Our university robotics lab studies drones that follow other drones in a netted indoor hall with no satellite reception. We need a research quadcopter that carries our stereo depth camera and graphics computer, and that our own staff can repair.

1. Quantity: one a year.
2. Camera: 175 mm wide, 30 high, 33 deep, 0.16 kg, with a 1/4-20 UNC socket 5.5 mm deep in the middle of its underside. Nothing on the craft, turning propellers included, may enter a forward view 90° wide and 60° high.
3. Computer: an 87 x 50 mm module on a 120 x 54 mm carrier board, joined by four M3 holes on 78 x 38 mm. It takes 9 to 14 V and gives off 15 W. It must also run on the bench with the rotors still.
4. Battery: our four-cell packs, 14.8 V, 3,300 mAh, 125 x 44 x 26 mm, changed without tools.
5. Payload: a further 100 g, carried at the camera.
6. With that payload: 7 minutes of hover, and a full lift of at least 1.8 times the weight.
7. Mass ready to fly, without payload: 2.0 kg at most.
8. Size: within 650 x 650 mm over the propeller tips and 300 mm high, to fit our carrying crate.
9. It must survive a 10 g landing, also when one foot takes it all.
10. Surroundings: dry, 10 to 30 °C. The hall's nets protect people, so we want no guards.
11. The safety pilot's radio link must hold at any heading and bank. Pilot and ground station must each be able to stop all four rotors.
12. A damaged rotor, with whatever carries it, must be replaceable with hand tools and no soldering.
13. Cost aim: EUR 2,000 for parts and making, without camera, computer and packs.

The designer's answer:

## What the brief fixes

I budget 1,480 g. The tally of pieces comes to about 1.7 kg, and about 1.8 kg with leads, so I size everything for 1.8 kg plus 100 g: 18.6 N.

- Landing: 1.9 kg at 10 g is about 190 N, possibly on one foot.
- Camera with payload: 0.26 kg at 10 g is 26 N on its mount.
- Battery: 0.316 kg at 10 g is 31 N.

## Where the pack, the arms and the camera go

The pack is the heaviest block and must come out without tools. It hangs under the upper of two frame plates, in a window of the lower one, enters from below and is held by two hook-and-loop straps. That settles the arms.

| Choice | Option | Result |
|---|---|---|
| Arms | Four tubes meeting at the centre | They cross the pack's space; the pack must go below them, on longer legs |
| | **Tubes swept 22.5° from the cross axis** | They end about 102 mm fore and aft of centre; the pack lies between them at arm height |
| Camera | On the top plate | Lens axis 36 mm above the blades: even as far forward as the nose, they enter the view 29° below the axis, inside the 30° asked |
| | **On the nose, at arm height** | Blades stay about 33° above the axis |
| Propeller | 8 inch | At the same speed, lift falls by (8/9)^4 to 62 %; the lift asked then needs about 12,000 rpm, or 13 V before losses, and the pack sags to about that |
| | 10 inch | 2 mm from the deck's edge at this motor spacing, or longer arms |
| | **9 inch** | 14.5 mm from the deck's edge, and enough lift |
| Electronics | Two short decks, stacked | Taller, and nothing at the rear to balance the camera |
| | **One long deck, 352 x 72 mm** | Computer at the rear, autopilot in front |

Motors stand 330 mm apart both ways, so the span over the tips is 330 + 229 = 559 mm.

Balance about the rotor centre: camera and bracket give 0.2 kg x 190 mm = 38 kg mm forward; computer 0.2 x 102 and pack 0.316 x 19 give 26 back. The mass centre lies about 6 mm ahead, and about 16 mm with the payload on.

## Lift and torque at each rotor

All four rotors are direct drives with a 920 rpm/V motor, which gives 0.0104 N m an ampere.

- Hover with payload: 4.7 N a rotor on average, about 6,700 rpm and 0.07 N m; 5.1 N and 0.076 N m in front, against 0.10 N m rated.
- Full lift: 10.3 N at 10,000 rpm takes 0.153 N m, against 0.155 at 15 A. There is almost nothing in reserve. The 1.8 times asked takes 9.2 N and 0.136 N m in front.
- Voltage: 10,000 / 920 = 10.9 V before losses, of the 13 or so that the pack sags to.
- Four rotors lift 41.2 N, 2.2 times the weight. With the mass centre 16 mm forward, the rear pair must hold back to stay level, which leaves 2.0 times.

The motor's own two bearings carry the thrust into its base and four M3 screws. Diagonal pairs turn alike, and their nuts are silver or black to match.

## Arms that neither slide nor turn

Each arm is a 16 x 14 mm carbon tube, 182 mm long. Thrust bends it at the outer root clamp: 10.3 N x 127.5 mm / 166 mm³ = 8 MPa. Stiffness and mass decide, not strength. The same tube in aluminium weighs 23 g against 13 g.

Slit clamps hold the tube between plates 20 mm apart, two at the root and two at the motor. The slit is 0.4 mm wide and shuts before the bolt can crush the tube. Three spring pins fix length and angle. They sit at the side of the tube, where vertical bending leaves it unstressed.

Ten pillars tie bottom and centre plate into one box against twist.

## Landing on one foot

The leg splays 32°, so its foot stands 27 mm outboard of its root. Where the bore starts the lever is 25 mm: 190 N x 25 mm / 181 mm³ = 26 MPa, plus 3 MPa of compression, against about 45 MPa for sintered nylon. This sum leaves out the sharp corner under the flange, which must get a radius before release. I estimate 240 MPa in the centre plate, of about 500.

The camera bracket is a Z section. At its front screw row, 26 N x 37.5 mm / 96 mm³ gives 10 MPa, against about 45 for PETG. Metal sleeves take the screw preload past the plastic.

The payload screws to two M3 inserts in the bracket's underside, 60 mm apart. They sit just behind the camera, where the locating lip makes the shelf 7 mm thick; the 4 mm under the camera are too thin for a 5 mm insert. The payload's plate reaches from the bracket's rear edge to under the camera, with an 18 mm hole round the tripod screw. At 10 g its 10 N pull 21.5 mm ahead of the inserts, and the plate levers on an edge 5.7 mm behind them: 10 N x 27.2 mm / 5.7 mm = 48 N, or 24 N an insert. That shears the PETG round each with 24 N / 63 mm² = 0.4 MPa. A load that ends at the bracket's front edge, 2 mm ahead of the camera and 19 mm below the lens axis, stays under the view.

## Materials and processes for a single craft

At one a year any mould or die costs more than the pieces, so nothing needs tooling.

| Pieces | Material | Process | What it asks of the shape |
|---|---|---|---|
| Bottom, centre and motor plates | aluminium 7075-T6, 1.2 mm | laser-cut | flat outlines only |
| Deck 2 mm, top plate 1.5 mm | phenolic laminate | routed | inside corners with a radius |
| Tube clamps | aluminium 6061-T6 | milled, drilled, slit | one outline for all 16 |
| Legs | PA12 | powder printed | a way out for the powder |
| Camera bracket, autopilot tray, antenna mount | PETG | filament printed | overhangs that need no support |
| Posts | aluminium 6061-T6 | turned | blind threads at both ends |
| Heat sink | aluminium 6061-T6 | milled | 3 mm slots |
| Aerial bracket | aluminium 5052-H32 | laser-cut, one bend | a 1.5 mm bend radius |

Cost decides the frame plates. Carbon laminate would be lighter, but the sheet is dear and its cut edges need dust extraction and sealing. Laser-cut aluminium costs less for one set. Deck and top plate carry circuit boards and aerials, so they don't conduct.

## Cooling with the rotors still

On the bench there is no propeller wash, so the computer gets a finned sink and a 40 mm fan. Its rated 11 m³/h warms by 15 W / (1.2 x 1,005 x 0.0031) = 4 K in free flow. The fins will pass less.

The bench has no nets, and the pack would power the rotors too. So the pack stays unplugged there, and a 12 V bench supply takes the place of the carrier's supply plug.

## Power, leads and stopping

A full four-cell pack gives 16.8 V, above the computer's 14 V, so a 12 V regulator feeds it. A separate 5 V regulator feeds autopilot, receiver and lights. Peak current is 62 A, through an XT90 plug rated 90 A at the right side, which serves as main switch. Each motor has a 20 A fuse and controller.

The phase wires run inside the arms, with a grommet at each tube end, to keyed plugs. The camera's USB lead runs under the left rail. The signal plugs on the autopilot have 8, 4, 3 and 2 ways, so none can be swapped.

Two receiver antennas stand in a V, nearly at right angles, so that both never point at the pilot at once. The pilot acts through the receiver, the ground station through Wi-Fi; either ends all four throttles.

## Assembly and repair

1. Build each arm aside with its clamps, pins and motor.
2. Screw the frame plates together with pillars, controllers and distribution board.
3. Slide in each arm and bolt it together with its leg.
4. Build the deck aside, set it on and screw it from below.
5. Fit top plate, camera, pack, and last the propellers. The model's order plugs the pack in before them; that must change, so that nobody fits propellers to live motors.

An arm comes off with four bolts and its motor plug. Two of the nuts lie under the deck, in a 12 mm gap, and need a thin spanner.

## Check against the brief

| Need | Verdict |
|---|---|
| Camera fits, view clear | Fit met: the screw enters 4.5 of 5.5 mm. View to be tested: seen from the lens front, blades stay about 33° above the axis, 30° asked; a viewpoint a few millimetres further back uses up most of that margin |
| Computer fits; runs on the bench | Fit met; temperature to be tested |
| Pack changed without tools | Met: two straps and a plug |
| 100 g at the camera | Met: lift and bracket bear it, and two M3 inserts in the bracket's underside hold it below the view; it moves the mass centre to about 16 mm forward |
| 7 min hover | To be tested. Estimate 9 min: 80 % of 48.8 Wh / (4 x 49 W at the shafts / 0.8 + 25 W for electronics) |
| Lift 1.8 times the weight | 2.0 in level trim by calculation; to be tested |
| 2.0 kg | About 1.8 kg by tally, over my own budget; to be weighed |
| 650 x 650 x 300 mm | Met: 559 x 559 x 251 mm |
| 10 g landing on one foot | Leg tube and bracket hold by calculation; the leg's upper corner needs a radius; the whole frame to be tested |
| Dry hall at 10 to 30 °C, no guards | Met for dry air and guards: open boards and motors, no guards; cooling at 30 °C to be tested |
| Radio link, two ways to stop | Provided; to be tested, with Wi-Fi sending in the same band. The ground station's stop runs through the computer, so the autopilot must land by itself if that falls silent |
| Rotor replaced without soldering | Met, as an arm with its motor |
| EUR 2,000 | Not costed. Served by laser-cut aluminium, printing without tooling and catalogue drives; a priced parts list must settle it |

Weak spots still open:

- I estimate the frame's first twist at about 41 Hz, and higher modes fall within the rotors' 112 to 167 Hz. Propellers must be balanced, and vibration measured over that range, to show whether motor plates or bracket need stiffening.
- The camera's ends lie under the front propellers and cost some lift. With the camera in place each front rotor must still give 9.2 N, or the craft needs stronger motors: the rear phase wires and root clamps leave the pack almost no room to move back.
- The pack has no protection chip. A cut-out in the air would drop the craft, so the autopilot warns and lands at 14 V instead. Full lift alone sags the pack below that, so the limit must allow for current. A pack left plugged in on the ground can drain too far; it needs a voltage buzzer, which isn't in the model yet.

There is no main fuse either, and that can't stay: a short ahead of the branch fuses could set the pack on fire. Before release each pack's plus lead must get a fuse close to the cells, chosen to carry the 62 A peak and to open on a short. Until then this need is missed. Still to be worked out are the pack's short-circuit current, which the fuse must be able to break, a type that never opens in flight, its insulated place at the pack and the lead's new route. The model doesn't have this fuse.

design.py (build123d, millimetres) builds the pieces and their assembly, and ends with product, the parts list, where each made piece names the folder of its shop programs. Its other words: bodies: what moves as one, the first standing still; joins: how the copies of a body hold; joints: a tree, each at 0 in the pose drawn; cables: drawn only; order: each copy with the way it comes from, and how far; show: about six seconds of the product at work; yearly: how many are made in a year; spec: the ratings, loads, sizes and flows of such a product; drives: what moves each axis; tools: tool points with their payload; balances: it walks, flies, swims or balances. Part 1 of 3:

FILE: design.py
"""Research quadcopter with a stereo depth camera. The nose points to +x, the left side to +y."""

from math import atan, cos, pi, radians, sin, tan

from build123d import *


MOTOR_PITCH = 330
ARM_SWEEP = 22.5  # from the cross axis
ARM_Z = 68
PLATE_T = 1.2
PLATE_BREAK = 0.3
M3_CLEAR, INSERT_D = 3.2, 4
WASHER_D, WASHER_T = 9, 0.8  # ISO 7093, on the printed legs and camera bracket
TUBE_D, TUBE_WALL = 16, 1
TUBE_TOLERANCE = 0.05  # each way on the outside: on a thinner tube a clamp's slit shuts before it grips
TUBE_OUT, TUBE_IN = 17, -165  # stations along an arm count outward from its motor
TIP_CLAMPS = (14.5, -18)
ROOT_CLAMPS = (-130, -160)
CLAMP_W, CLAMP_T, CLAMP_H, CLAMP_LEAD = 29, 5, 20, 0.3
CLAMP_BORE, CLAMP_SLIT = 16.05, 0.4
PIN_D, PIN_L, PIN_WALL, PIN_SLOT = 2, 4, 0.4, 0.25  # ISO 8752; sets an arm's length and keeps its motor upright
PINNED_CLAMPS = (TIP_CLAMPS[1], *ROOT_CLAMPS)
BOLT_PITCH = 23
MOUNT_IN, MOUNT_OUT, MOUNT_W = -22.5, 24, 32
LEAD_NOTCH_X, LEAD_NOTCH_W = 18, 9
MOUNT_BORE = 8.5  # passes the shaft's clip
BAND_X, BAND_W = -37, 15
FRAME_L, FRAME_END_W, FRAME_WAIST, FRAME_WAIST_L = 280, 56, 90, 170
EAR_X, EAR_W = -124, 36
PILLAR_Y = 40.5
SIDE_PILLAR_XS = (-66, -33, 33, 66)  # they make the two plates twist as one box
END_NOTCH = (12, 46)  # lets a driver reach the deck spacers from below
ROOT_EYE, ROOT_EYE_X = (14, 18), 99  # between the left and right arms
CENTRE_WINDOWS = [(-127, 0, 14, 20), (-80, 0, 12, 40), (-14, 0, 38, 54), (65, 0, 36, 48), (128, 0, 14, 20)]  # x, y, length, width
BOTTOM_WINDOWS = [(68, 0, 30, 50), (0, 31, 40, 6), (0, -31, 40, 6)]  # a finger reaches the front motor plugs through the first
ROOT_WINDOW = (15, 16)  # between the clamps of an arm
LEG_D, LEG_SPLAY, LEG_FLANGE = 14.5, 32, (39, 15, 6)
LEG_BORE, LEG_VENT = 11.5, 6

FRAME_Z = ARM_Z - CLAMP_H / 2 - PLATE_T
CENTRE_Z = ARM_Z + CLAMP_H / 2
CENTRE_TOP = CENTRE_Z + PLATE_T

# Deck and top plate
SPACER_D, SPACER_H = 6, 12
SPACER_XS, SPACER_Y = (-133, -47, 39, 135), 18
DECK_REAR, DECK_FRONT, DECK_W, DECK_T = -192, 160, 72, 2
POST_XS, POST_Y = (-186, -9, 39, 153), 30
POST_D, POST_H = 6, 40
POST_THREAD, POST_DRILL = 8.5, 11  # depths
TOP_T, TOP_FRONT, FINGER_D = 1.5, 163, 26
DECK_WINDOWS = [(-166, 0, 34, 50), (-99, 0, 56, 52), (-5, 0, 70, 48), (52, 0, 16, 30), (86, 0, 28, 44), (118, 0, 14, 30)]  # x, y, length, width
TOP_WINDOWS = [(-162, 0, 36, 52), (-102, 13, 68, 30), (-38, 9, 44, 38), (12, 0, 34, 48), (51, 0, 22, 12), (82, 0, 22, 24), (148, 0, 16, 44)]

DECK_Z = CENTRE_TOP + SPACER_H
DECK_TOP = DECK_Z + DECK_T
TOP_Z = DECK_TOP + POST_H
ROOF_Z = TOP_Z + TOP_T

# Motor: a catalogue outrunner, size 2213, 920 rpm/V. Heights count from the underside of its base
MOTOR_D, MOTOR_H = 27.8, 30
MOTOR_HOLES = (16, 19)  # standard base pattern, M3
BASE_T, SEAT_D, BOSS_D, BOSS_TOP = 5, 13, 11, 24
BASE_VENT_D, BASE_VENT_R = 5.5, 10
BASE_NOTCH_X, BASE_NOTCH_W, BASE_NOTCH_R = 7, 7.6, 2.5
STATOR_D, STATOR_Z, STATOR_H, SLOTS = 22, 8.5, 13, 12
COIL_OVERHANG, AIR_GAP = 2.2, 0.3
RING_Z, RING_TOP, RING_WALL, RING_BREAK = 5.6, 24.5, 1, 0.2
CAP_FLOOR, CAP_SHOULDER, CAP_BEVEL = 25.5, 29, 1.5
CAP_VENTS, CAP_VENT_D, CAP_VENT_R = 6, 4, 9.2
SERRATIONS, SERRATION_DEPTH = 6, 0.3
SHAFT_D, SHAFT_PLAY, SHAFT_END, SHAFT_TOP, CLIP_D, CLIP_T = 4, 0.05, -2.4, 42.5, 7, 1.1
STUD_D, STUD_PITCH, STUD_THREAD_Z = 5, 0.8, 35  # M5 propeller seat
HUB_D, HUB_H = 13, 7
NUT_AF, NUT_HEX_H, NUT_H = 8, 4, 13
NUT_THREAD, NUT_DRILL = 6.8, 8.1  # depths
PROP_D, PROP_PITCH = 229, 114
BLADE = [(4, 9, 5.4, 8), (13, 11, 4, 20), (24, 18, 3, 29), (40, 25, 2.6, None), (60, 26, 2.1, None),
         (80, 22, 1.7, None), (100, 15, 1.2, None), (110, 9, 0.9, None), (PROP_D / 2, 3.5, 0.6, None)]  # radius, chord, thickness, angle

MOTOR_Z = CLAMP_H / 2 + PLATE_T
MOTOR_SCREWS = [(p / 2 * cos(radians(a)), p / 2 * sin(radians(a))) for p, a in zip(MOTOR_HOLES * 2, range(45, 360, 90))]

# Battery and power
BATTERY, BATTERY_X = (125, 44, 26), -19  # set back to balance the camera
BATTERY_WINDOW = (130, 50)  # its ends stop the pack
STOP_L, STOP_NOSE, STOP_GRIP, STOP_WALL = 30, 2, 5, 1  # edge trim on those ends
VOLTS = 14.8
PAD = (16, 36, 5)  # keeps the pack clear of the screw heads
STRAP_XS, STRAP_W, STRAP_T, BUCKLE = (-62, 24), 16, 1, (20, 10, 2.5)
ESC, ESC_X, ESC_Y = (28, 12, 7), 40, 31
MR30, MR30_PITCH, MR30_GRIP, MR30_NOSE = (8, 12.4, 5.2), 3.5, 9, 5  # standard MR30 plug
MR30_BACK, MR30_PIN, MR30_HOLE = 4, 1.5, 1.9  # board socket: from its pins to its body
MR30_PEGS, MR30_PEG_HOLE = (5, 13), 1  # how far ahead of its pins, and how far apart
XT90, XT90_PITCH, XT90_GRIP, XT90_NOSE = (20, 21, 10), 11, 22, 9.5  # standard XT90 plug
XT90_CUP_D, XT90_CUP_L = 5, 9
PLUG_GRIP = 0.02  # by so much a side the plugs spring their sockets
TIE_W, TIE_T, TIE_HEAD = 2.5, 1, (4.7, 5, 4)
USB_LEAD_Y = 33  # the camera's lead runs under the left rail
SLOT_W = 3  # for straps and ties
BOARD_T, BOARD_R, BOARD_SPACER_H = 1.6, 2, 3
PDB, PDB_X, PDB_PITCH = (56, 56), -14, (47, 14)
PDB_SOCKETS = {"computer": (5, -2), "autopilot": (5, 13), "signals": (15, 0)}
ESC_SOCKET_PITCH = (39, 42)
REGULATOR, REGULATOR_HOLE = (48, 26), (19.5, 8.5)
REGULATOR_SOCKET, REGULATOR_LED = (18, -5), (8.5, -9.5)
REGULATOR_AT = (-84, -19)
XH, XH_SIDE, XH_PITCH, XH_PLUG = (5.8, 7.4, 7), (11.5, 7.4, 6.1), 2.5, 2.5  # JST XH, upright and lying
PICO_DEPTH, PICO_H, PICO_PITCH, PICO_PLUG = 3.2, 4.2, 1.25, 1.6  # Molex PicoBlade
LED_PITCH, LED_HOLE = 2.54, 0.9

BATTERY_TOP = CENTRE_Z - PAD[2]
RAIL_IN, RAIL_OUT = BATTERY_WINDOW[1] / 2, FRAME_WAIST / 2  # the strips of the bottom plate beside the battery
PDB_Z = CENTRE_TOP + BOARD_SPACER_H
XT90_BACK, XT90_Z = -PDB[1] / 2 - 0.5, CENTRE_TOP + XT90[2] / 2  # it lies on the centre plate, and faces right
ESC_Z = FRAME_Z + PLATE_T + ESC[2] / 2
MR30_X = ESC_X + ESC[0] / 2 + MR30[0]

# Computer: an 87 x 50 module on its carrier
COMPUTER_X = -102
CARRIER_REAR, CARRIER_FRONT, CARRIER_W = -63, 57, 54
MODULE, MODULE_HOLES, MODULE_GAP = (87, 50, 6.4), (78, 38), 8
MODULE_BOARD_T = 1.2
PORT_X, USB_Y, USB_Z, JACK_Z, PLUG_L = -64, -14, 12, 6, 27
CARRIER_LAMPS = [(-28, -25.5), (54, -25.5)]
SERIAL_AT, SERIAL_H, FAN_SOCKET_AT = (50, 13), 14, (50, 0)
SINK_W, SINK_LEDGE, SINK_FLOOR, SINK_H, FIN_L = 46, 4, 1.5, 16, 70
FIN_SLOTS, FIN_PITCH, FIN_GAP, FAN_BOSS = 11, 4, 3, 6
FAN, FAN_T, FAN_PITCH, FAN_SEAT, FAN_POCKET = 40, 10, 32, 7, 43  # standard 40 mm fan

CARRIER_Z = DECK_TOP + BOARD_SPACER_H
CARRIER_TOP = CARRIER_Z + BOARD_T
MODULE_Z = CARRIER_TOP + MODULE_GAP
SINK_Z = MODULE_Z + MODULE[2]

# Autopilot
TRAY, TRAY_X = (84, 48, 19), 86
TRAY_WALL, TRAY_FLOOR, TRAY_BOSS_D, TRAY_VENT = 1.3, 1.2, 7, (26, 36)
TRAY_LOW_BOSS, TRAY_HIGH_BOSS, TRAY_PILOT = 5, 15, 2.3
AUTOPILOT, AUTOPILOT_HOLES = (78, 42), (67, 31)
BUSH_D, BUSH_NECK, BUSH_FLANGE = 6.4, 4, 1.7
AUTOPILOT_SOCKETS = {"signals": (-33, 0), "radio": (-24, 5), "serial": (-15, 13), "lights": (-10, 0)}
AUTOPILOT_FEED, AUTOPILOT_BUTTON = (4, 16.5), (35, 1.5)
AUTOPILOT_USB_X, TRAY_NOTCH_W = 18, 16  # on the left side

AUTOPILOT_Z = DECK_TOP + TRAY_HIGH_BOSS + BUSH_FLANGE

# Radio
RECEIVER, RECEIVER_X, RECEIVER_PAD_T = (36, 26, 11), 51, 2
LIGHTS, LIGHTS_X, LIGHTS_HOLE_Y = (20, 46), 82, 18.5
LIGHTS_LEDS, LIGHTS_FEED = [(5.5, y) for y in (-12, -5, 5, 12)], (-6, 9)
VEE_X, VEE_T, VEE_BASE, VEE_BOSS = 101, 8, 2, 5
VEE_SCREW_X, VEE_POST_D, VEE_POST_H = 2, 6, 16  # the screw between the wings
VEE_ANGLE, VEE_LEAN = 48, 13  # from upright: sideways, forward
VEE_APEX, VEE_IN, VEE_OUT = 5, 8, 24  # height of the apex, and the ends of a socket along its antenna
WHIP_D, WHIP_L, WHIP_TIP_D, WHIP_TIP_L = 2.6, 130, 2.2, 30
TELEMETRY_AT, TELEMETRY_D, TELEMETRY_L, TELEMETRY_LEAN = (-15, -10), 1.2, 75, 50  # on the receiver; it leans forward
WIFI_AT, WIFI_H, WIFI_D, WIFI_L = (-124, -20), 9.5, 7.5, 82
WIFI_BRACKET_T, WIFI_BEND_R, WIFI_TAB_W = 1.5, 1.5, 13
WIFI_FOOT, WIFI_FOOT_WIDE, WIFI_BOLTS = (15, 25), 10, (-9.5, 8)
SMA_D, SMA_PITCH, SMA_HOLE, SMA_BACK = 6.35, 0.706, 6.5, 8  # standard SMA bulkhead jack, 1/4-36 UNS
SMA_THREAD, SMA_NUT_T = 10.2, 1.8
COAX_X, COAX_HOLE = -112, 5

# Camera and its bracket
CAMERA, CAMERA_X, CAMERA_R = (33, 175, 30), 190.5, 12
CAMERA_WALL, BASELINE, USB_D = 1.4, 120, 3.6
TRIPOD_D, TRIPOD_PITCH, TRIPOD_DEPTH = 6.35, 1.27, 5.5  # 1/4-20 UNC socket to ISO 1222
TRIPOD_SCREW_L, TRIPOD_WASHER = 9.5, (16, 6.6, 1)  # the screw stands 4.5 above the shelf
BRACKET_W, BRACKET_REAR, BRACKET_FLANGE, BRACKET_WALL, BRACKET_SHELF = 76, 129, 3, 4, 4
BRACKET_WINDOW = (24, 16)
SLEEVE_HOLE = 6.1  # bonded metal sleeves take the screws' preload past the flange
SHELF_WINDOW, SHELF_WINDOW_Y = (22, 22), 21  # under the camera
BRACKET_FRONT, BRACKET_PLAY, BRACKET_LIP = 209, 0.3, 3
PAYLOAD_X, PAYLOAD_Y = 169, 30  # inserts for the payload, where the lip thickens the shelf

CAMERA_BACK = CAMERA_X - CAMERA[0] / 2
SHELF_TOP = ARM_Z - CAMERA[2] / 2

UP = (Align.CENTER, Align.CENTER, Align.MIN)
DOWN = (Align.CENTER, Align.CENTER, Align.MAX)
SIDES = (-1, 1)

# Rotors 1 to 4: front right, rear right, rear left, front left. 1 and 3 turn anticlockwise from above.
CORNERS = [(1, -1), (-1, -1), (-1, 1), (1, 1)]
SPINS = [-sx * sy for sx, sy in CORNERS]
ARMS = [Location((sx * MOTOR_PITCH / 2, sy * MOTOR_PITCH / 2, ARM_Z), sy * (90 - sx * ARM_SWEEP)) for sx, sy in CORNERS]
MOTORS = [arm * Pos(0, 0, MOTOR_Z) for arm in ARMS]
BLADE_ANGLES = (75, 110, 130, 160)  # each propeller against its arm


def on(place, x, y, z=0):
    """A point of a placed piece, in the craft's coordinates."""
    return (place * Pos(x, y, z)).position


def grid(length, width, x=0):
    """The four corners of a hole pattern."""
    return [(x + sx * length / 2, sy * width / 2) for sx, sy in CORNERS]


def plan(points):
    return [(p.X, p.Y) for p in points]


OUTER_LEG_BOLTS, INNER_LEG_BOLTS = [plan(on(arm, x, spin * BOLT_PITCH / 2) for arm, spin in zip(ARMS, SPINS)) for x in ROOT_CLAMPS]
ROOT_BOLTS = plan(on(arm, x, -spin * BOLT_PITCH / 2) for arm, spin in zip(ARMS, SPINS) for x in ROOT_CLAMPS)
MOUNT_BOLTS = [(x, side * BOLT_PITCH / 2) for x in TIP_CLAMPS for side in SIDES]
PILLARS = [(0, side * PILLAR_Y) for side in SIDES]
SIDE_PILLARS = [(x, side * PILLAR_Y) for x in SIDE_PILLAR_XS for side in SIDES]
SPACERS = [(x, side * SPACER_Y) for x in SPACER_XS for side in SIDES]
POSTS = [(x, side * POST_Y) for x in POST_XS for side in SIDES]
BRACKET_HOLES = SPACERS[-2:] + POSTS[-2:]
PAYLOAD_HOLES = [(PAYLOAD_X, side * PAYLOAD_Y) for side in SIDES]
PDB_HOLES = grid(*PDB_PITCH, PDB_X)
ESC_SOCKETS = [Location((x, y, 0), 90 * sy) for (x, y), (_, sy) in zip(grid(*ESC_SOCKET_PITCH), CORNERS)]  # on the board, each facing outward
STACK = grid(*MODULE_HOLES, COMPUTER_X)
REGULATOR_HOLES = [(side * REGULATOR_HOLE[0], side * REGULATOR_HOLE[1]) for side in SIDES]
TRAY_BOLTS = [(TRAY_X + x, y) for x, y in REGULATOR_HOLES]
REGULATOR_BOLTS = [(REGULATOR_AT[0] + x, REGULATOR_AT[1] + y) for x, y in REGULATOR_HOLES]
LIGHTS_BOLTS = [(LIGHTS_X, side * LIGHTS_HOLE_Y) for side in SIDES]
VEE_SCREW = [(VEE_X + VEE_SCREW_X, 0)]
WIFI_HOLES = [(WIFI_BOLTS[0], side * WIFI_BOLTS[1]) for side in SIDES]
WIFI_SCREWS = [(WIFI_AT[0] + x, WIFI_AT[1] + y) for x, y in WIFI_HOLES]
WHIP_WAYS = [Vector(tan(radians(VEE_LEAN)), side * tan(radians(VEE_ANGLE)), 1).normalized() for side in SIDES]


def tapped_hole(d, pitch, thread, drill):
    """The room of a blind tapped hole, from z = 0 upward, with its lead-in and the drill's point."""
    core = (d - pitch) / 2
    with BuildPart() as room:
        with BuildSketch(Plane.XZ):
            Polygon((0, 0), (d / 2 + 0.2, 0), (d / 2, 0.2), (d / 2, thread), (core, thread), (core, drill),
                    (0, drill + core / tan(radians(59))), align=None)
        revolve(axis=Axis.Z)
    return room.part


# ---------------------------------------------------------------- airframe

def frame_outline():
    """What the bottom and centre plates share: a waist, and an ear square to each arm."""
    front_left = [(FRAME_L / 2, FRAME_END_W / 2), *plan(on(ARMS[3], EAR_X, side * EAR_W / 2) for side in SIDES),
                  (FRAME_WAIST_L / 2, FRAME_WAIST / 2)]
    left = front_left + [(-x, y) for x, y in reversed(front_left)]
    with BuildSketch() as outline:
        Polygon(*left, *[(-x, -y) for x, y in left], align=None)
        fillet(outline.vertices(), 5)
        with Locations(*OUTER_LEG_BOLTS, *INNER_LEG_BOLTS, *ROOT_BOLTS, *PILLARS, *SIDE_PILLARS):
            Circle(M3_CLEAR / 2, mode=Mode.SUBTRACT)
        with Locations(*[arm * Pos(sum(ROOT_CLAMPS) / 2, -3 * spin, -ARM_Z) for arm, spin in zip(ARMS, SPINS)]):
            RectangleRounded(*ROOT_WINDOW, 4, mode=Mode.SUBTRACT)
        with GridLocations(2 * ROOT_EYE_X, 0, 2, 1):
            RectangleRounded(*ROOT_EYE, 6, mode=Mode.SUBTRACT)
    return outline.sketch


def make_bottom_plate():
    outline = frame_outline()
    with BuildPart() as plate:
        with BuildSketch() as face:
            add(outline)
            with Locations((BATTERY_X, 0)):
                RectangleRounded(*BATTERY_WINDOW, 3, mode=Mode.SUBTRACT)
            for x, y, length, width in BOTTOM_WINDOWS:
                with Locations((x, y)):
                    RectangleRounded(length, width, 2.5, mode=Mode.SUBTRACT)
            with GridLocations(FRAME_L, 0, 2, 1):
                RectangleRounded(2 * END_NOTCH[0], END_NOTCH[1], 4, mode=Mode.SUBTRACT)
            fillet([face.vertices().sort_by_distance((x, y, 0))[0] for x, y in grid(FRAME_L, END_NOTCH[1])], 2)
        extrude(amount=PLATE_T)
    return plate.part


def make_centre_plate():
    outline = frame_outline()
    with BuildPart() as plate:
        with BuildSketch():
            add(outline)
            with Locations(*SPACERS, *PDB_HOLES):
                Circle(M3_CLEAR / 2, mode=Mode.SUBTRACT)
            with Locations(*[(x, side * (BATTERY[1] + SLOT_W) / 2) for x in STRAP_XS for side in SIDES]):
                SlotOverall(STRAP_W + 4, SLOT_W, mode=Mode.SUBTRACT)
            for x, y, length, width in CENTRE_WINDOWS:
                with Locations((x, y)):
                    RectangleRounded(length, width, 5, mode=Mode.SUBTRACT)
        extrude(amount=PLATE_T)
    return plate.part


def make_motor_plate():
    with BuildPart() as plate:
        with BuildSketch() as face:
            with Locations(((MOUNT_IN + MOUNT_OUT) / 2, 0)):
                Rectangle(MOUNT_OUT - MOUNT_IN, MOUNT_W)
            fillet(face.vertices(), 4.5)
            with Locations((MOUNT_OUT, 0)):  # the motor leads turn into the tube between two ears
                RectangleRounded(2 * (MOUNT_OUT - LEAD_NOTCH_X), LEAD_NOTCH_W, 2, mode=Mode.SUBTRACT)
            fillet([v for v in face.vertices().group_by(Axis.X)[-1] if abs(v.Y) < LEAD_NOTCH_W], 2)
            Circle(MOUNT_BORE / 2, mode=Mode.SUBTRACT)
            with GridLocations(0, 2 * BASE_VENT_R, 1, 2):  # air for the motor's vents
                Circle(BASE_VENT_D / 2, mode=Mode.SUBTRACT)
            with Locations(*MOTOR_SCREWS, *MOUNT_BOLTS):
                Circle(M3_CLEAR / 2, mode=Mode.SUBTRACT)
        extrude(amount=PLATE_T)
    return plate.part


def make_arm_tube():
    with BuildPart() as tube:
        with BuildSketch(Plane.YZ.offset(TUBE_IN)):
            Circle(TUBE_D / 2)
            Circle(TUBE_D / 2 - TUBE_WALL, mode=Mode.SUBTRACT)
        extrude(amount=TUBE_OUT - TUBE_IN)
        with BuildSketch(Plane.XZ), Locations(*[(x, 0) for x in PINNED_CLAMPS]):  # in line, through one wall, where bending leaves it unstressed
            Circle(PIN_D / 2)
        extrude(amount=TUBE_D, mode=Mode.SUBTRACT)
    return tube.part


def make_tube_clamp():
    """A slit collar; the tube lies along x through the origin. The pin's hole is opposite the slit, and the bolt there keeps the pin in."""
    with BuildPart() as clamp:
        with BuildSketch(Plane.YZ):
            Rectangle(CLAMP_W, CLAMP_H)
            Circle(CLAMP_BORE / 2, mode=Mode.SUBTRACT)
        extrude(amount=CLAMP_T / 2, both=True)
        chamfer(clamp.edges().filter_by(GeomType.CIRCLE), CLAMP_LEAD)
        Box(CLAMP_T, CLAMP_W, CLAMP_SLIT, align=(Align.CENTER, Align.MIN, Align.CENTER), mode=Mode.SUBTRACT)
        with GridLocations(0, BOLT_PITCH, 1, 2):
            Hole(M3_CLEAR / 2)
        with BuildSketch(Plane.XZ):
            Circle(PIN_D / 2)
        extrude(amount=CLAMP_W, mode=Mode.SUBTRACT)
    return clamp.part


def make_arm_pin():
    with BuildPart() as pin:
        with BuildSketch():
            Circle(PIN_D / 2)
            Circle(PIN_D / 2 - PIN_WALL, mode=Mode.SUBTRACT)
            Rectangle(PIN_D, PIN_SLOT, align=(Align.MIN, Align.CENTER), mode=Mode.SUBTRACT)
        extrude(amount=PIN_L)
    return pin.part


def make_leg():
    """Hangs from z = 0 on two root bolts, and splays toward +x."""
    (length, width, thick), half_pitch = LEG_FLANGE, (ROOT_CLAMPS[0] - ROOT_CLAMPS[1]) / 2
    way = Vector(sin(radians(LEG_SPLAY)), 0, -cos(radians(LEG_SPLAY)))
    root = Vector(0, 0, -thick)
    reach = (FRAME_Z - thick - LEG_D / 2) / cos(radians(LEG_SPLAY))
    along = Plane(root, x_dir=(0, 1, 0), z_dir=way)
    with BuildPart() as leg:
        with BuildSketch(Plane.XY.offset(-thick)):
            RectangleRounded(length, width, 5)
        extrude(amount=thick)
        for d, start, mode in ((LEG_D, -LEG_D / 3, Mode.ADD), (LEG_BORE, LEG_BORE / 3, Mode.SUBTRACT), (LEG_VENT, -2 * thick, Mode.SUBTRACT)):
            with BuildSketch(Plane(root, x_dir=along.x_dir, z_dir=-along.y_dir)):
                with BuildLine():
                    Polyline((0, reach + d / 2), (0, start), (d / 2, start), (d / 2, reach))
                    RadiusArc((d / 2, reach), (0, reach + d / 2), -d / 2)
                make_face()
            revolve(axis=Axis(root, way), mode=mode)
        split(bisect_by=Plane.XY, keep=Keep.BOTTOM)
        for x, d in ((half_pitch, INSERT_D), (-half_pitch, M3_CLEAR + 0.2)):  # an insert outside, a through bolt inside
            with Locations((x, 0)):
                Hole(d / 2, thick)
    return leg.part


def deck_outline(front, front_radius):
    with BuildSketch() as outline:
        with Locations(((DECK_REAR + front) / 2, 0)):
            Rectangle(front - DECK_REAR, DECK_W)
        fillet(outline.vertices().group_by(Axis.X)[0], 6)
        fillet(outline.vertices().group_by(Axis.X)[-1], front_radius)
        with Locations(*POSTS):
            Circle(M3_CLEAR / 2, mode=Mode.SUBTRACT)
    return outline.sketch


def make_deck():
    outline = deck_outline(DECK_FRONT, 3)
    with BuildPart() as deck:
        with BuildSketch():
            add(outline)
            with Locations(*SPACERS, *STACK, *TRAY_BOLTS):
                Circle(M3_CLEAR / 2, mode=Mode.SUBTRACT)
            for x, y, length, width in DECK_WINDOWS:
                with Locations((x, y)):
                    RectangleRounded(length, width, 6, mode=Mode.SUBTRACT)
        extrude(amount=DECK_T)
    return deck.part


def make_top_plate():
    outline = deck_outline(TOP_FRONT, 2)
    with BuildPart() as plate:
        with BuildSketch():
            add(outline)
            with Locations(*REGULATOR_BOLTS, *LIGHTS_BOLTS, *VEE_SCREW, *WIFI_SCREWS):
                Circle(M3_CLEAR / 2, mode=Mode.SUBTRACT)
            for x, y, length, width in TOP_WINDOWS:
                with Locations((x, y)):
                    RectangleRounded(length, width, 5, mode=Mode.SUBTRACT)
            with Locations((COAX_X, WIFI_AT[1])):  # aerial lead
                Circle(COAX_HOLE / 2, mode=Mode.SUBTRACT)
            with Locations((TRAY_X + AUTOPILOT_BUTTON[0], AUTOPILOT_BUTTON[1])):  # a finger reaches the arming button here
                Circle(FINGER_D / 2, mode=Mode.SUBTRACT)
            with Locations(*[(RECEIVER_X, side * (RECEIVER[1] + SLOT_W) / 2) for side in SIDES]):
                SlotOverall(TIE_W + 4, SLOT_W, mode=Mode.SUBTRACT)
        extrude(amount=TOP_T)
    return plate.part


def make_post(height=POST_H):
    room = tapped_hole(3, 0.5, POST_THREAD, POST_DRILL)
    with BuildPart() as post:
        Cylinder(POST_D / 2, height, align=UP)
        chamfer(post.edges().filter_by(GeomType.CIRCLE), 0.3)
        with Locations(Location(), Location((0, 0, height), (180, 0, 0))):
            add(room, mode=Mode.SUBTRACT)
    return post.part


def make_short_post():
    """Stands on a washer on the camera bracket's flange."""
    return make_post(POST_H - BRACKET_FLANGE - WASHER_T)


def make_arm_grommet():
    """Lines the end of a tube, which lies toward -x, so that the leads don't chafe on it."""
    bore = TUBE_D / 2 - TUBE_WALL
    with BuildPart() as grommet:
        with BuildSketch():
            Polygon((-3, bore - 0.8), (0.5, bore - 0.8), (1, bore - 0.3), (1, TUBE_D / 2 - 0.3), (0, TUBE_D / 2 - 0.3), (0, bore + 0.15),
                    (-2.5, bore + 0.15), (-3, bore - 0.3), align=None)
        revolve(axis=Axis.X)
    return grommet.part


def make_tape_band():
    with BuildPart() as band:
        with BuildSketch(Plane.YZ.offset(BAND_X)):
            Circle(TUBE_D / 2 + 0.3)
            Circle(TUBE_D / 2, mode=Mode.SUBTRACT)
        extrude(amount=BAND_W)
    return band.part


# ---------------------------------------------------------------- motor and propeller

def make_motor_base():
    bore = SHAFT_D / 2 + SHAFT_PLAY
    with BuildPart() as base:
        with BuildSketch(Plane.XZ):
            Polygon((bore, 0), (MOTOR_D / 2 - 0.5, 0), (MOTOR_D / 2, 0.5), (MOTOR_D / 2, BASE_T - 0.3), (MOTOR_D / 2 - 0.3, BASE_T),
                    (SEAT_D / 2, BASE_T), (SEAT_D / 2, STATOR_Z), (BOSS_D / 2, STATOR_Z), (BOSS_D / 2, BOSS_TOP), (bore, BOSS_TOP), align=None)
        revolve(axis=Axis.Z)
        with BuildSketch():
            with Locations(*MOTOR_SCREWS):
                Circle(1.5)
            with PolarLocations(BASE_VENT_R, 3, 90, 270):
                Circle(BASE_VENT_D / 2)
            with Locations((MOTOR_D / 2, 0)):  # way out for the leads
                RectangleRounded(MOTOR_D - 2 * BASE_NOTCH_X, BASE_NOTCH_W, BASE_NOTCH_R)
        extrude(amount=BASE_T, mode=Mode.SUBTRACT)
    return base.part


def make_stator_core():
    with BuildPart() as core:
        with BuildSketch(Plane.XY.offset(STATOR_Z)):
            Circle(STATOR_D / 2)
            Circle(STATOR_D / 2 - 0.7, mode=Mode.SUBTRACT)
            with PolarLocations(STATOR_D / 2, SLOTS, 180 / SLOTS):  # slot openings
                Rectangle(3, 1.2, mode=Mode.SUBTRACT)
            with PolarLocations((BOSS_D + STATOR_D) / 4, SLOTS):  # teeth
                Rectangle((STATOR_D - BOSS_D) / 2 - 0.6, 1.6)
            Circle(SEAT_D / 2 + 0.1)
            Circle(BOSS_D / 2, mode=Mode.SUBTRACT)
        extrude(amount=STATOR_H)
    return core.part


def make_stator_winding():
    """A coil on each tooth, the ring of their links, and the sleeve in which the three leads start."""
    inner, outer = SEAT_D / 2 + 0.3, STATOR_D / 2 - 0.9
    with BuildPart() as coil:
        for r, width in ((inner, 3.3), (outer, 3.9)):
            with BuildSketch(Plane.YZ.offset(r)), Locations((0, STATOR_Z + STATOR_H / 2)):
                RectangleRounded(width, STATOR_H + 2 * COIL_OVERHANG, 1.5)
        loft()
        with Locations((inner, 0, STATOR_Z)):
            Box(STATOR_D, 1.6, STATOR_H, align=UP, mode=Mode.SUBTRACT)
    with BuildPart() as winding:
        with PolarLocations(0, SLOTS):
            add(coil.part)
        with BuildSketch(Plane.XY.offset(RING_Z + 0.2)):
            Circle(inner + 2)
            Circle(inner + 0.6, mode=Mode.SUBTRACT)
        extrude(amount=1.2)
        with Locations((inner + 2.5, 0, 2.4)):
            Box(3, BASE_NOTCH_W - 1.2, 3.6, align=UP)
    return winding.part


def make_flux_ring():
    """The steel ring, lined with its magnets."""
    with BuildPart() as ring:
        with BuildSketch(Plane.XY.offset(RING_Z)):
            Circle(MOTOR_D / 2)
            Circle(MOTOR_D / 2 - RING_WALL, mode=Mode.SUBTRACT)
        extrude(amount=RING_TOP - RING_Z)
        chamfer(ring.edges().filter_by(GeomType.CIRCLE), RING_BREAK)
        with BuildSketch(Plane.XY.offset(STATOR_Z)):
            Circle(MOTOR_D / 2)
            Circle(STATOR_D / 2 + AIR_GAP, mode=Mode.SUBTRACT)
        extrude(amount=STATOR_H)
    return ring.part


def make_bell_cap():
    """With the shaft, its clip and the propeller's stud."""
    shaft, stud, inside, foot, seat = SHAFT_D / 2, STUD_D / 2, MOTOR_D / 2 - RING_WALL, -SHAFT_PLAY, BOSS_TOP + SHAFT_PLAY
    with BuildPart() as cap:
        with BuildSketch(Plane.XZ):
            Polygon((0, SHAFT_END), (shaft, SHAFT_END), (shaft, -CLIP_T), (CLIP_D / 2, -CLIP_T), (CLIP_D / 2, foot), (shaft, foot), (shaft, seat),
                    (CLIP_D / 2, seat), (CLIP_D / 2, CAP_FLOOR), (inside, CAP_FLOOR), (inside, RING_TOP), (MOTOR_D / 2, RING_TOP),
                    (MOTOR_D / 2, CAP_SHOULDER - CAP_BEVEL), (MOTOR_D / 2 - CAP_BEVEL, CAP_SHOULDER), (HUB_D / 2, CAP_SHOULDER),
                    (HUB_D / 2, MOTOR_H), (0, MOTOR_H), align=None)
        revolve(axis=Axis.Z)
        with PolarLocations(CAP_VENT_R, CAP_VENTS):
            Hole(CAP_VENT_D / 2)
        for k in range(SERRATIONS):  # vee grooves across the seat, which bite into the propeller's hub
            with BuildSketch(Plane.YZ.rotated((0, 0, 180 / SERRATIONS * k))):
                Polygon((0, MOTOR_H - SERRATION_DEPTH), (SERRATION_DEPTH, MOTOR_H), (-SERRATION_DEPTH, MOTOR_H), align=None)
            extrude(amount=HUB_D, both=True, mode=Mode.SUBTRACT)
        with BuildSketch(Plane.XZ):
            Polygon((0, CAP_SHOULDER), (stud, CAP_SHOULDER), (stud, SHAFT_TOP - 0.6), (stud - 0.6, SHAFT_TOP), (0, SHAFT_TOP), align=None)
        revolve(axis=Axis.Z)
    return cap.part


def make_spinner():
    foot, middle, neck, tip = (NUT_AF / 2 - 0.1, NUT_HEX_H), (3.25, 8.4), (1.3, NUT_H - 0.7), (0, NUT_H)
    room = tapped_hole(STUD_D, STUD_PITCH, NUT_THREAD, NUT_DRILL)
    with BuildPart() as nut:
        with BuildSketch():
            RegularPolygon(NUT_AF / 2, 6, major_radius=False)
        extrude(amount=NUT_H)
        with BuildSketch(Plane.XZ):
            with BuildLine():
                Polyline(tip, (0, 0), (NUT_AF, 0), (NUT_AF, 0.1), (foot[0] + 1, NUT_HEX_H - 1), foot)
                ThreePointArc(foot, middle, neck)
                RadiusArc(neck, tip, -1.6)
            make_face()
        revolve(axis=Axis.Z, mode=Mode.INTERSECT)
        add(room, mode=Mode.SUBTRACT)
    return nut.part


def make_propeller(spin=1):
    """Two cambered blades of constant pitch; spin 1 lifts when it turns anticlockwise."""
    with BuildPart() as blade:
        for r, chord, thick, angle in BLADE:
            angle = radians(angle) if angle else atan(PROP_PITCH / (2 * pi * r))
            camber = 0.03 * chord if r > HUB_D else 0
            with BuildSketch(Plane((r, 0, HUB_H / 2), x_dir=(0, spin * cos(angle), sin(angle)), z_dir=(spin, 0, 0))):
                with BuildLine():
                    Spline((-0.58 * chord, 0.15), (-0.25 * chord, camber + 0.33 * thick), (0.12 * chord, camber + thick / 2),
                           (0.36 * chord, camber / 3 + 0.3 * thick), (0.42 * chord, 0), (0.36 * chord, camber / 3 - 0.3 * thick),
                           (0.12 * chord, camber - thick / 2), (-0.25 * chord, camber - 0.33 * thick), (-0.58 * chord, -0.15))
                    Line((-0.58 * chord, -0.15), (-0.58 * chord, 0.15))
                make_face()
        loft()
    with BuildPart() as propeller:
        Cylinder(HUB_D / 2, HUB_H, align=UP)
        with PolarLocations(0, 2):
            add(blade.part)
        Hole(STUD_D / 2 + 0.025)
    return propeller.part


# ---------------------------------------------------------------- battery and power

def make_battery():
    with BuildPart() as pack:
        Box(*BATTERY, align=DOWN)
        fillet(pack.edges(), 2)
    return pack.part


def make_balance_plug():
    with BuildPart() as plug:
        Box(8, 14.8, 4, align=DOWN)
        with Locations((0, 0, -4)), GridLocations(0, 9, 1, 2):
            Box(6, 1, 0.8, align=DOWN)
    return plug.part


def make_battery_pad():
    with BuildPart() as pad:
        with BuildSketch():
            RectangleRounded(PAD[0], PAD[1], 2)
            RectangleRounded(PAD[0] - 2 * PAD[2], PAD[1] - 2 * PAD[2], 2, mode=Mode.SUBTRACT)
        extrude(amount=PAD[2])
    return pad.part


def make_battery_stop():
    """Gripping an edge of the bottom plate that lies at x = 0, with the plate toward +x."""
    with BuildPart() as stop:
        with BuildSketch(Plane.XZ) as section:
            with Locations((-STOP_NOSE, PLATE_T / 2)):
                Rectangle(STOP_NOSE + STOP_GRIP, PLATE_T + 2 * STOP_WALL, align=(Align.MIN, Align.CENTER))
            fillet(section.vertices().group_by(Axis.X)[0], STOP_WALL)
            Rectangle(STOP_GRIP, PLATE_T, align=(Align.MIN, Align.MIN), mode=Mode.SUBTRACT)
        extrude(amount=STOP_L / 2, both=True)
    return stop.part


def make_loop(corners, band, thick, head, head_at):
    """A strap or tie drawn shut round a section with those corners (y, z), with the middle of its buckle or head at head_at."""
    with BuildSketch() as held:
        Polygon(*corners, align=None)
    with BuildPart() as loop:
        with BuildSketch(Plane.YZ):
            add(held.sketch)
            offset(amount=thick)
            add(held.sketch, mode=Mode.SUBTRACT)
        extrude(amount=band / 2, both=True)
        with Locations((0, *head_at)):
            Box(*head)
    return loop.part


def block(width, height):
    return [(-width / 2, 0), (width / 2, 0), (width / 2, height), (-width / 2, height)]


def make_strap():
    """It opens under the belly, and stays threaded through the centre plate."""
    return make_loop(block(BATTERY[1], BATTERY[2] + PAD[2] + PLATE_T), STRAP_W, STRAP_T, BUCKLE, (0, -(STRAP_T + BUCKLE[2]) / 2))


def make_controller_tie(under=()):
    """Round the left rail and its speed controller. under: more corners below the rail."""
    top = PLATE_T + ESC[2]
    corners = [(RAIL_IN, 0), *under, (RAIL_OUT, 0), (RAIL_OUT, PLATE_T), (ESC_Y + ESC[1] / 2, top), (RAIL_IN, top)]
    return make_loop(corners, TIE_W, TIE_T, TIE_HEAD, (ESC_Y, top + (TIE_T + TIE_HEAD[2]) / 2))


def make_lead_tie():
    """The ties of the left side hold the camera's lead under the bottom plate as well."""
    return make_controller_tie([(USB_LEAD_Y + side * USB_D / 3, -USB_D - 0.4) for side in SIDES])


def make_receiver_tie():
    top = TOP_T + RECEIVER_PAD_T + RECEIVER[2]
    return make_loop(block(RECEIVER[1], top), TIE_W, TIE_T, TIE_HEAD, (0, top + (TIE_T + TIE_HEAD[2]) / 2))


def make_speed_controller():
    with BuildPart() as controller:
        Box(*ESC, align=UP)
        fillet(controller.edges().filter_by(Axis.X), 2)
        with Locations((-ESC[0] / 2 + 6, 0, ESC[2] - 1)):  # its capacitor, under the sleeve
            Cylinder(3.2, ESC[1] - 2, rotation=(90, 0, 0))
    return controller.part


def keyed_section(size, inset):
    """The section of an MR30 or XT90 plug, cut off at one side, so that it goes in one way only."""
    with BuildSketch(Plane.YZ) as section:
        Rectangle(size[1] - 2 * inset, size[2] - 2 * inset)
        chamfer(section.vertices().group_by(Axis.X)[0], 0.3 * size[2] - inset / 2)
    return section.sketch


def make_keyed_socket(size, nose, wall):
    """Its mouth is at x = 0."""
    with BuildPart() as socket:
        extrude(keyed_section(size, 0), -size[0])
        extrude(keyed_section(size, wall), -nose - 0.5, mode=Mode.SUBTRACT)
    return socket.part


def make_keyed_plug(size, nose, wall, grip):
    with BuildPart() as plug:
        extrude(keyed_section(size, 0), grip)
        extrude(keyed_section(size, wall - PLUG_GRIP), -nose)
    return plug.part


def make_motor_socket():
    return make_keyed_socket(MR30, MR30_NOSE, 0.6)


def make_motor_plug():
    return make_keyed_plug(MR30, MR30_NOSE, 0.6, MR30_GRIP)


def make_controller_socket():
    """Lies on a board, with its three bent pins along x = 0."""
    body = make_motor_socket()
    with BuildPart() as socket:
        with Locations((MR30_BACK + MR30[0], 0, MR30[2] / 2)):
            add(body)
        with GridLocations(0, MR30_PITCH, 1, 3):
            with Locations((0, 0, MR30[2] / 2)):
                Cylinder(MR30_PIN / 2, MR30[2] / 2 + BOARD_T + 1, align=DOWN)
            with Locations((MR30_BACK / 2, 0, MR30[2] / 2)):
                Box(MR30_BACK + MR30_PIN + 0.2, MR30_PIN + 0.2, MR30_PIN)
    return socket.part


def make_battery_socket():
    """Its two solder cups lie flat on the board's pads."""
    body, flat = make_keyed_socket(XT90, XT90_NOSE, 0.8), PDB_Z + BOARD_T - XT90_Z
    with BuildPart() as socket:
        with BuildSketch(Plane.YZ.offset(-XT90[0])), GridLocations(XT90_PITCH, 0, 2, 1):
            Circle(XT90_CUP_D / 2)
        extrude(amount=-XT90_CUP_L)
        split(bisect_by=Plane.XY.offset(flat))
        add(body)
    return socket.part


def make_battery_plug():
    body = make_keyed_plug(XT90, XT90_NOSE, 0.8, XT90_GRIP)
    with BuildPart() as plug:
        add(body)
        with Locations(*[(x, 0, side * XT90[2] / 2) for side in SIDES for x in range(XT90_GRIP - 13, XT90_GRIP, 2)]):  # finger ribs, clear of the frame
            Box(1, 12, 1, mode=Mode.SUBTRACT)
    return plug.part


def make_board(size, holes, hole_d=M3_CLEAR, pins=()):
    """A bare circuit board, with the holes for its screws, and those (x, y, diameter) for the pins of other pieces."""
    with BuildPart() as board:
        with BuildSketch():
            RectangleRounded(*size, BOARD_R)
            with Locations(*holes):
                Circle(hole_d / 2, mode=Mode.SUBTRACT)
            for x, y, d in pins:
                with Locations((x, y)):
                    Circle(d / 2, mode=Mode.SUBTRACT)
        extrude(amount=BOARD_T)
    return board.part


def led_pins(*places):
    return [(x + side * LED_PITCH / 2, y, LED_HOLE) for x, y in places for side in SIDES]


def make_distribution_board():
    ahead, apart = MR30_PEGS
    pins = [(0, k * MR30_PITCH, MR30_HOLE) for k in (-1, 0, 1)] + [(ahead, side * apart / 2, MR30_PEG_HOLE) for side in SIDES]
    return make_board(PDB, grid(*PDB_PITCH), pins=[(*plan([on(place, x, y)])[0], d) for place in ESC_SOCKETS for x, y, d in pins])


def make_computer_regulator_board():
    return make_board(REGULATOR, REGULATOR_HOLES, pins=led_pins(REGULATOR_LED))


def make_autopilot_regulator_board():
    return make_board(REGULATOR, REGULATOR_HOLES)


def make_autopilot_board():
    return make_board(AUTOPILOT, grid(*AUTOPILOT_HOLES), BUSH_NECK)


def make_light_board():
    return make_board(LIGHTS, [(0, side * LIGHTS_HOLE_Y) for side in SIDES], pins=led_pins(*LIGHTS_LEDS))


def make_socket(size, plug, lying=False):
    """A keyed board socket with its plug in it. The plug stands out upward, or toward +x if the socket lies."""
    depth, width, height = size
    with BuildPart() as socket:
        Box(*size, align=UP)
        if lying:
            with Locations((depth / 2 + plug / 2, 0, height / 2)):
                Box(plug, width - 0.6, height - 1.8)
            with Locations((depth / 4, 0, height)):  # key
                Box(depth / 2, width / 3, 1.2, mode=Mode.SUBTRACT)
        else:
            with Locations((0, 0, height)):
                Box(depth - 1.4, width - 1, plug, align=UP)
            with Locations((depth / 2, 0, 0.75 * height)):  # key
                Box(1.2, width / 3, height / 2, mode=Mode.SUBTRACT)
    return socket.part


def make_signal_socket(ways):
    return make_socket((PICO_DEPTH, PICO_PITCH * (ways - 1) + 3, PICO_H), PICO_PLUG)


def make_led(d):
    with BuildPart() as led:
        with BuildSketch(Plane.XZ) as section:
            Rectangle(d / 2, 1.72 * d, align=(Align.MIN, Align.MIN))
            fillet(section.vertices().group_by(Axis.Y)[-1].sort_by(Axis.X)[-1], d / 2 - 0.15)
            Rectangle(d / 2 + 0.4, 1, align=(Align.MIN, Align.MIN))
        revolve(axis=Axis.Z)
        with GridLocations(LED_PITCH, 0, 2, 1):
            Box(0.5, 0.5, 4, align=DOWN)
    return led.part


# ---------------------------------------------------------------- computer

def make_carrier_board():
    with BuildPart() as board:
        with BuildSketch():
            with Locations(((CARRIER_REAR + CARRIER_FRONT) / 2, 0)):
                RectangleRounded(CARRIER_FRONT - CARRIER_REAR, CARRIER_W, 2)
            with Locations(*grid(*MODULE_HOLES)):
                Circle(M3_CLEAR / 2, mode=Mode.SUBTRACT)
        extrude(amount=BOARD_T)
    return board.part


def make_carrier_ports():
    """The metal shells: twin USB 3, Ethernet and memory card."""
    behind = (Align.MIN, Align.CENTER, Align.MIN)
    with BuildPart() as ports:
        with Locations((PORT_X, USB_Y, 0)):
            Box(17.5, 14.4, 15.6, align=behind)
        with Locations(*[(PORT_X, USB_Y, z) for z in (USB_Z, USB_Z - 8.4)]):
            Box(18, 12.1, 4.6, mode=Mode.SUBTRACT)
        with Locations((PORT_X, 15, 0)):
            Box(20, 16, 13.5, align=behind)
        with Locations((PORT_X, 15, 6.5)):
            Box(26, 11.8, 8.4, mode=Mode.SUBTRACT)
        with Locations((CARRIER_FRONT - 12.5, -16, 0)):
            Box(12, 14, 1.9, align=behind)
    return ports.part


def make_carrier_sockets():
    """The black parts: module connector, supply jack, serial and fan headers with their plugs, and chips."""
    with BuildPart() as sockets:
        with Locations((26, 0, 0)):
            Box(13, 44, MODULE_GAP, align=UP)
        with Locations((PORT_X + 7, 0, 0)):
            Box(14, 9, 11, align=UP)
        with Locations((PORT_X, 0, JACK_Z)):
            Cylinder(2.8, 18, rotation=(0, 90, 0), mode=Mode.SUBTRACT)
        with Locations(SERIAL_AT):
            Box(2.6, 7.7, SERIAL_H, align=UP)
        with Locations(FAN_SOCKET_AT):
            Box(4, 7, 6, align=UP)
        with GridLocations(22, 30, 2, 2), Locations((-8, 0)):
            Box(9, 9, 3, align=UP)
    return sockets.part


def make_carrier_lamp():
    with BuildPart() as lamp:
        Box(3.2, 1.6, 1.8, align=UP)
        chamfer(lamp.edges().group_by(Axis.Z)[-1], 0.4)
    return lamp.part


def make_module_board():
    with BuildPart() as board:
        with BuildSketch():
            RectangleRounded(MODULE[0], MODULE[1], 2)
            with Locations(*grid(*MODULE_HOLES)):
                Circle(M3_CLEAR / 2, mode=Mode.SUBTRACT)
        extrude(amount=MODULE_BOARD_T)
    return board.part


def make_module_plate():
    """The plate that covers the processor and takes its heat to the sink."""
    with BuildPart() as plate:
        with BuildSketch(Plane.XY.offset(MODULE_BOARD_T)):
            RectangleRounded(MODULE[0], MODULE[1] - 1, 2)
            with Locations(*grid(*MODULE_HOLES)):
                Circle(M3_CLEAR / 2, mode=Mode.SUBTRACT)
        extrude(amount=MODULE[2] - MODULE_BOARD_T)
    return plate.part


def fin_slots():
    """Each slot as its y, and the x of the centres of its round ends. The outer rows leave metal for the screws."""
    end, boss_in, boss_out = FIN_L / 2, (FAN_PITCH - FAN_BOSS - FIN_GAP) / 2, (FAN_PITCH + FAN_BOSS + FIN_GAP) / 2
    slots = []
    for y in [FIN_PITCH * (k - FIN_SLOTS // 2) for k in range(FIN_SLOTS)]:
        if abs(y) < FAN_PITCH / 2:
            slots.append((y, -MODULE[0] / 2, MODULE[0] / 2))
        elif abs(y) == FAN_PITCH / 2:
            slots += [(y, -end, -boss_out), (y, -boss_in, boss_in), (y, boss_out, end)]
        else:
            slots.append((y, -end, end))
    return slots


def make_heat_sink():
    with BuildPart() as sink:
        Box(MODULE[0], SINK_W, SINK_LEDGE, align=UP)
        Box(FIN_L, SINK_W, SINK_H, align=UP)
        with BuildSketch(Plane.XY.offset(SINK_FLOOR)):
            for y, start, end in fin_slots():
                with Locations(((start + end) / 2, y)):
                    SlotCenterToCenter(end - start, FIN_GAP)
        extrude(amount=SINK_H, mode=Mode.SUBTRACT)
        with Locations((0, 0, FAN_SEAT)):  # the fan sits on shortened fins, between the two outer ones
            Box(FAN_POCKET, FAN_POCKET, SINK_H, align=UP, mode=Mode.SUBTRACT)
        with Locations(*grid(*MODULE_HOLES)):
            Hole(M3_CLEAR / 2)
        with Locations(*grid(FAN_PITCH, FAN_PITCH)):
            Hole(1.25)
    return sink.part


def make_fan_frame():
    with BuildPart() as frame:
        with BuildSketch():
            RectangleRounded(FAN, FAN, 3.4)
            Circle(FAN / 2 - 1.3, mode=Mode.SUBTRACT)
            with Locations(*grid(FAN_PITCH, FAN_PITCH)):
                Circle(1.5, mode=Mode.SUBTRACT)
        extrude(amount=FAN_T)
        with BuildSketch():  # the motor's base, on three struts
            Circle(10.5)
            with PolarLocations(14.5, 3):
                Rectangle(9.5, 3.8)
        extrude(amount=2)
    return frame.part


def make_fan_rotor():
    with BuildPart() as rotor:
        with Locations((0, 0, 6)):
            Cylinder(10.5, 7.2)
            fillet(rotor.edges().group_by(Axis.Z)[-1], 0.8)
            with PolarLocations(13.7, 7):
                Box(7.6, 9, 0.8, rotation=(38, 0, 0))
    return rotor.part


def make_plug(round_grip):
    """A moulded plug that points to +x: a barrel supply plug or a USB-A plug."""
    with BuildPart() as plug:
        with BuildSketch(Plane.YZ):
            Circle(4.6) if round_grip else RectangleRounded(16, 8, 2.4)
        extrude(amount=8 - PLUG_L)
        with Locations((4 - PLUG_L, 0, 0)):  # strain relief
            Cone(2.4, 3.4, 8, rotation=(0, 90, 0))
        with BuildSketch(Plane.YZ):
            Circle(2.8 + PLUG_GRIP) if round_grip else Rectangle(12.1 + 2 * PLUG_GRIP, 4.6 + 2 * PLUG_GRIP)
        extrude(amount=8.8)
    return plug.part


# ---------------------------------------------------------------- autopilot and radio

def make_tray():
    length, width, height = TRAY
    with BuildPart() as tray:
        with BuildSketch():
            RectangleRounded(length, width, 3)
        extrude(amount=height)
        chamfer(tray.edges().group_by(Axis.Z)[0], 0.4)
        with BuildSketch(Plane.XY.offset(TRAY_FLOOR)):
            RectangleRounded(length - 2 * TRAY_WALL, width - 2 * TRAY_WALL, 3 - TRAY_WALL)
        extrude(amount=height, mode=Mode.SUBTRACT)
        with Locations((-length / 2, 0, TRAY_LOW_BOSS)):  # way in for the supply lead and for air
            Box(3 * TRAY_WALL, 20, height, align=UP, mode=Mode.SUBTRACT)
        with Locations((AUTOPILOT_USB_X, width / 2, TRAY_LOW_BOSS)):  # room for a USB plug, and below it the way out for the 5 V lead
            Box(TRAY_NOTCH_W, 3 * TRAY_WALL, height, align=UP, mode=Mode.SUBTRACT)
        with BuildSketch():  # air for the regulator, through the deck
            RectangleRounded(*TRAY_VENT, 6)
        extrude(amount=TRAY_FLOOR, mode=Mode.SUBTRACT)
        with Locations(*REGULATOR_HOLES):
            Cylinder(TRAY_BOSS_D / 2, TRAY_LOW_BOSS, align=UP)
            Hole(M3_CLEAR / 2 + 0.1)
        with Locations(*grid(*AUTOPILOT_HOLES)):
            Cylinder(TRAY_BOSS_D / 2, TRAY_HIGH_BOSS, align=UP)
            with Locations((0, 0, TRAY_HIGH_BOSS)):
                Hole(TRAY_PILOT / 2, 10)
    return tray.part


def make_grommet(d, flange, neck, sheet):
    with BuildPart() as grommet:
        with Locations((0, 0, -flange), (0, 0, sheet)):
            Cylinder(d / 2, flange, align=UP)
        Cylinder(neck / 2, sheet, align=UP)
        Hole(1.5)
    return grommet.part


def make_receiver():
    with BuildPart() as receiver:
        Box(*RECEIVER, align=UP)
        fillet(receiver.edges().filter_by(Axis.Z), 2)
        chamfer(receiver.edges().group_by(Axis.Z)[-1], 0.8)
    return receiver.part


def make_telemetry_aerial():
    """A stiff wire that rises from the receiver's lid and leans toward +x."""
    rise, lean = 2 * TELEMETRY_D, radians(TELEMETRY_LEAN)
    with BuildPart() as aerial:
        with BuildLine(Plane.XZ) as path:
            FilletPolyline((0, 0), (0, rise), (TELEMETRY_L * sin(lean), rise + TELEMETRY_L * cos(lean)), radius=3 * TELEMETRY_D)
        with BuildSketch():
            Circle(TELEMETRY_D / 2)
        sweep(path=path.line)
    return aerial.part


def make_receiver_pad():
    with BuildPart() as pad:
        with BuildSketch():
            RectangleRounded(RECEIVER[0] - 4, RECEIVER[1] - 4, 2)
        extrude(amount=RECEIVER_PAD_T)
    return pad.part

def make_antenna_mount():
    """Two wings that hold the antennas in a V, and a foot that carries the light board. The origin is under the wings."""
    board_x = LIGHTS_X - VEE_X
    a, half = radians(VEE_ANGLE), VEE_T / 2
    edge = lambda s, n: (s * sin(a) + n * cos(a), VEE_APEX + s * cos(a) - n * sin(a))  # along and across a wing
    wing = [(edge(VEE_IN, 0)[0], 0), (edge(VEE_OUT, half)[0] - 8, 0), edge(VEE_OUT, half), edge(VEE_OUT, -half),
            edge(VEE_IN, -half), edge(VEE_IN, 1)]
    with BuildPart() as mount:
        with BuildSketch(Plane.YZ):
            Polygon(*wing, align=None)
            mirror(about=Plane.YZ)
        extrude(amount=half + 0.5, both=True)
        with BuildSketch():
            with Locations(((board_x + 1) / 2, 0)):
                RectangleRounded(VEE_T + 3 - board_x, LIGHTS[1], 4)
            with Locations((board_x, 0)):  # open under the light board
                RectangleRounded(LIGHTS[0] + 4, LIGHTS[1] - 20, 4, mode=Mode.SUBTRACT)
        extrude(amount=VEE_BASE)
        with Locations(*[(board_x, side * LIGHTS_HOLE_Y) for side in SIDES]):
            Cylinder(TRAY_BOSS_D / 2, VEE_BOSS, align=UP)
            Hole(M3_CLEAR / 2 + 0.1)
        with Locations((VEE_SCREW_X, 0)):
            Cylinder(VEE_POST_D / 2, VEE_POST_H, align=UP)
            Hole(M3_CLEAR / 2 + 0.1)
        for way in WHIP_WAYS:
            with Locations(Plane(whip_root(way) - way * 2, z_dir=way)):
                Cylinder(WHIP_D / 2 + 0.05, VEE_OUT, align=UP, mode=Mode.SUBTRACT)
    return mount.part


def whip_root(way):
    """Where an antenna starts, in the mount's coordinates."""
    return Vector(-1.5, 0, VEE_APEX) + way * VEE_IN


def make_whip_sleeve():
    with BuildPart() as sleeve:
        Cylinder(WHIP_D / 2, WHIP_L, align=UP)
    return sleeve.part


def make_whip_tip():
    with BuildPart() as tip:
        with Locations((0, 0, WHIP_L)):
            Cylinder(WHIP_TIP_D / 2, WHIP_TIP_L, align=UP)
        fillet(tip.edges().group_by(Axis.Z)[-1], 0.8)
    return tip.part


def aerial_foot():
    """The flat part of the aerial bracket, up to the start of its bend."""
    foot_l, foot_w = WIFI_FOOT
    with BuildSketch() as foot:
        with Locations((-foot_l, 0)):
            RectangleRounded(WIFI_FOOT_WIDE, foot_w, 2, align=(Align.MIN, Align.CENTER))
            Rectangle(foot_l - WIFI_BEND_R - WIFI_BRACKET_T, WIFI_TAB_W, align=(Align.MIN, Align.CENTER))
        fillet([foot.vertices().sort_by_distance((WIFI_FOOT_WIDE - foot_l, side * WIFI_TAB_W / 2, 0))[0] for side in SIDES], 1)
    return foot.sketch


def make_aerial_bracket():
    """A foot toward -x, and an upright tab whose front face is x = 0."""
    t, foot_l, foot = WIFI_BRACKET_T, WIFI_FOOT[0], aerial_foot()
    with BuildPart() as bracket:
        with BuildSketch(Plane.XZ) as section:
            Polygon((-foot_l, 0), (0, 0), (0, WIFI_H), (-t, WIFI_H), (-t, t), (-foot_l, t), align=None)
            fillet(section.vertices().sort_by_distance((0, 0, 0))[0], WIFI_BEND_R + t)
            fillet(section.vertices().sort_by_distance((-t, t, 0))[0], WIFI_BEND_R)
        extrude(amount=WIFI_TAB_W / 2, both=True)
        extrude(foot, t)
        with BuildSketch(Plane.YZ), Locations((0, WIFI_H)):
            Circle(WIFI_TAB_W / 2)
            Rectangle(WIFI_TAB_W, WIFI_TAB_W, align=(Align.CENTER, Align.MAX), mode=Mode.SUBTRACT)
        extrude(amount=-t)
        with Locations(Location((0, 0, WIFI_H), (0, 90, 0))):
            Hole(SMA_HOLE / 2)
        with Locations(*WIFI_HOLES):
            Hole(M3_CLEAR / 2)
    return bracket.part


def make_sma_jack():
    """Along z: its flange bears on z = 0, its thread points to -z."""
    with BuildPart() as jack:
        with BuildSketch():
            RegularPolygon(4, 6, major_radius=False)
        extrude(amount=2)
        Cylinder(1.6, SMA_BACK, align=UP)
        Cylinder(SMA_D / 2, SMA_THREAD, align=DOWN)
    return jack.part


def make_sma_nut():
    with BuildPart() as nut:
        with BuildSketch():
            RegularPolygon(4, 6, major_radius=False)
            Circle(SMA_D / 2, mode=Mode.SUBTRACT)
        extrude(amount=-SMA_NUT_T)
    return nut.part


def make_wifi_antenna():
    """Its collar screws onto the jack, up to the jack's nut."""
    with BuildPart() as antenna:
        with BuildSketch(Plane.XZ) as section:
            Polygon((0, -7.5), (0, -WIFI_L), (WIFI_D / 2 - 0.6, -WIFI_L), (WIFI_D / 2, -11), (4.4, -10), (4.4, 0),
                    (SMA_D / 2, 0), (SMA_D / 2, -7.5), align=None)
            fillet(section.vertices().group_by(Axis.Y)[0].sort_by(Axis.X)[-1], 2)
        revolve(axis=Axis.Z)
    return antenna.part
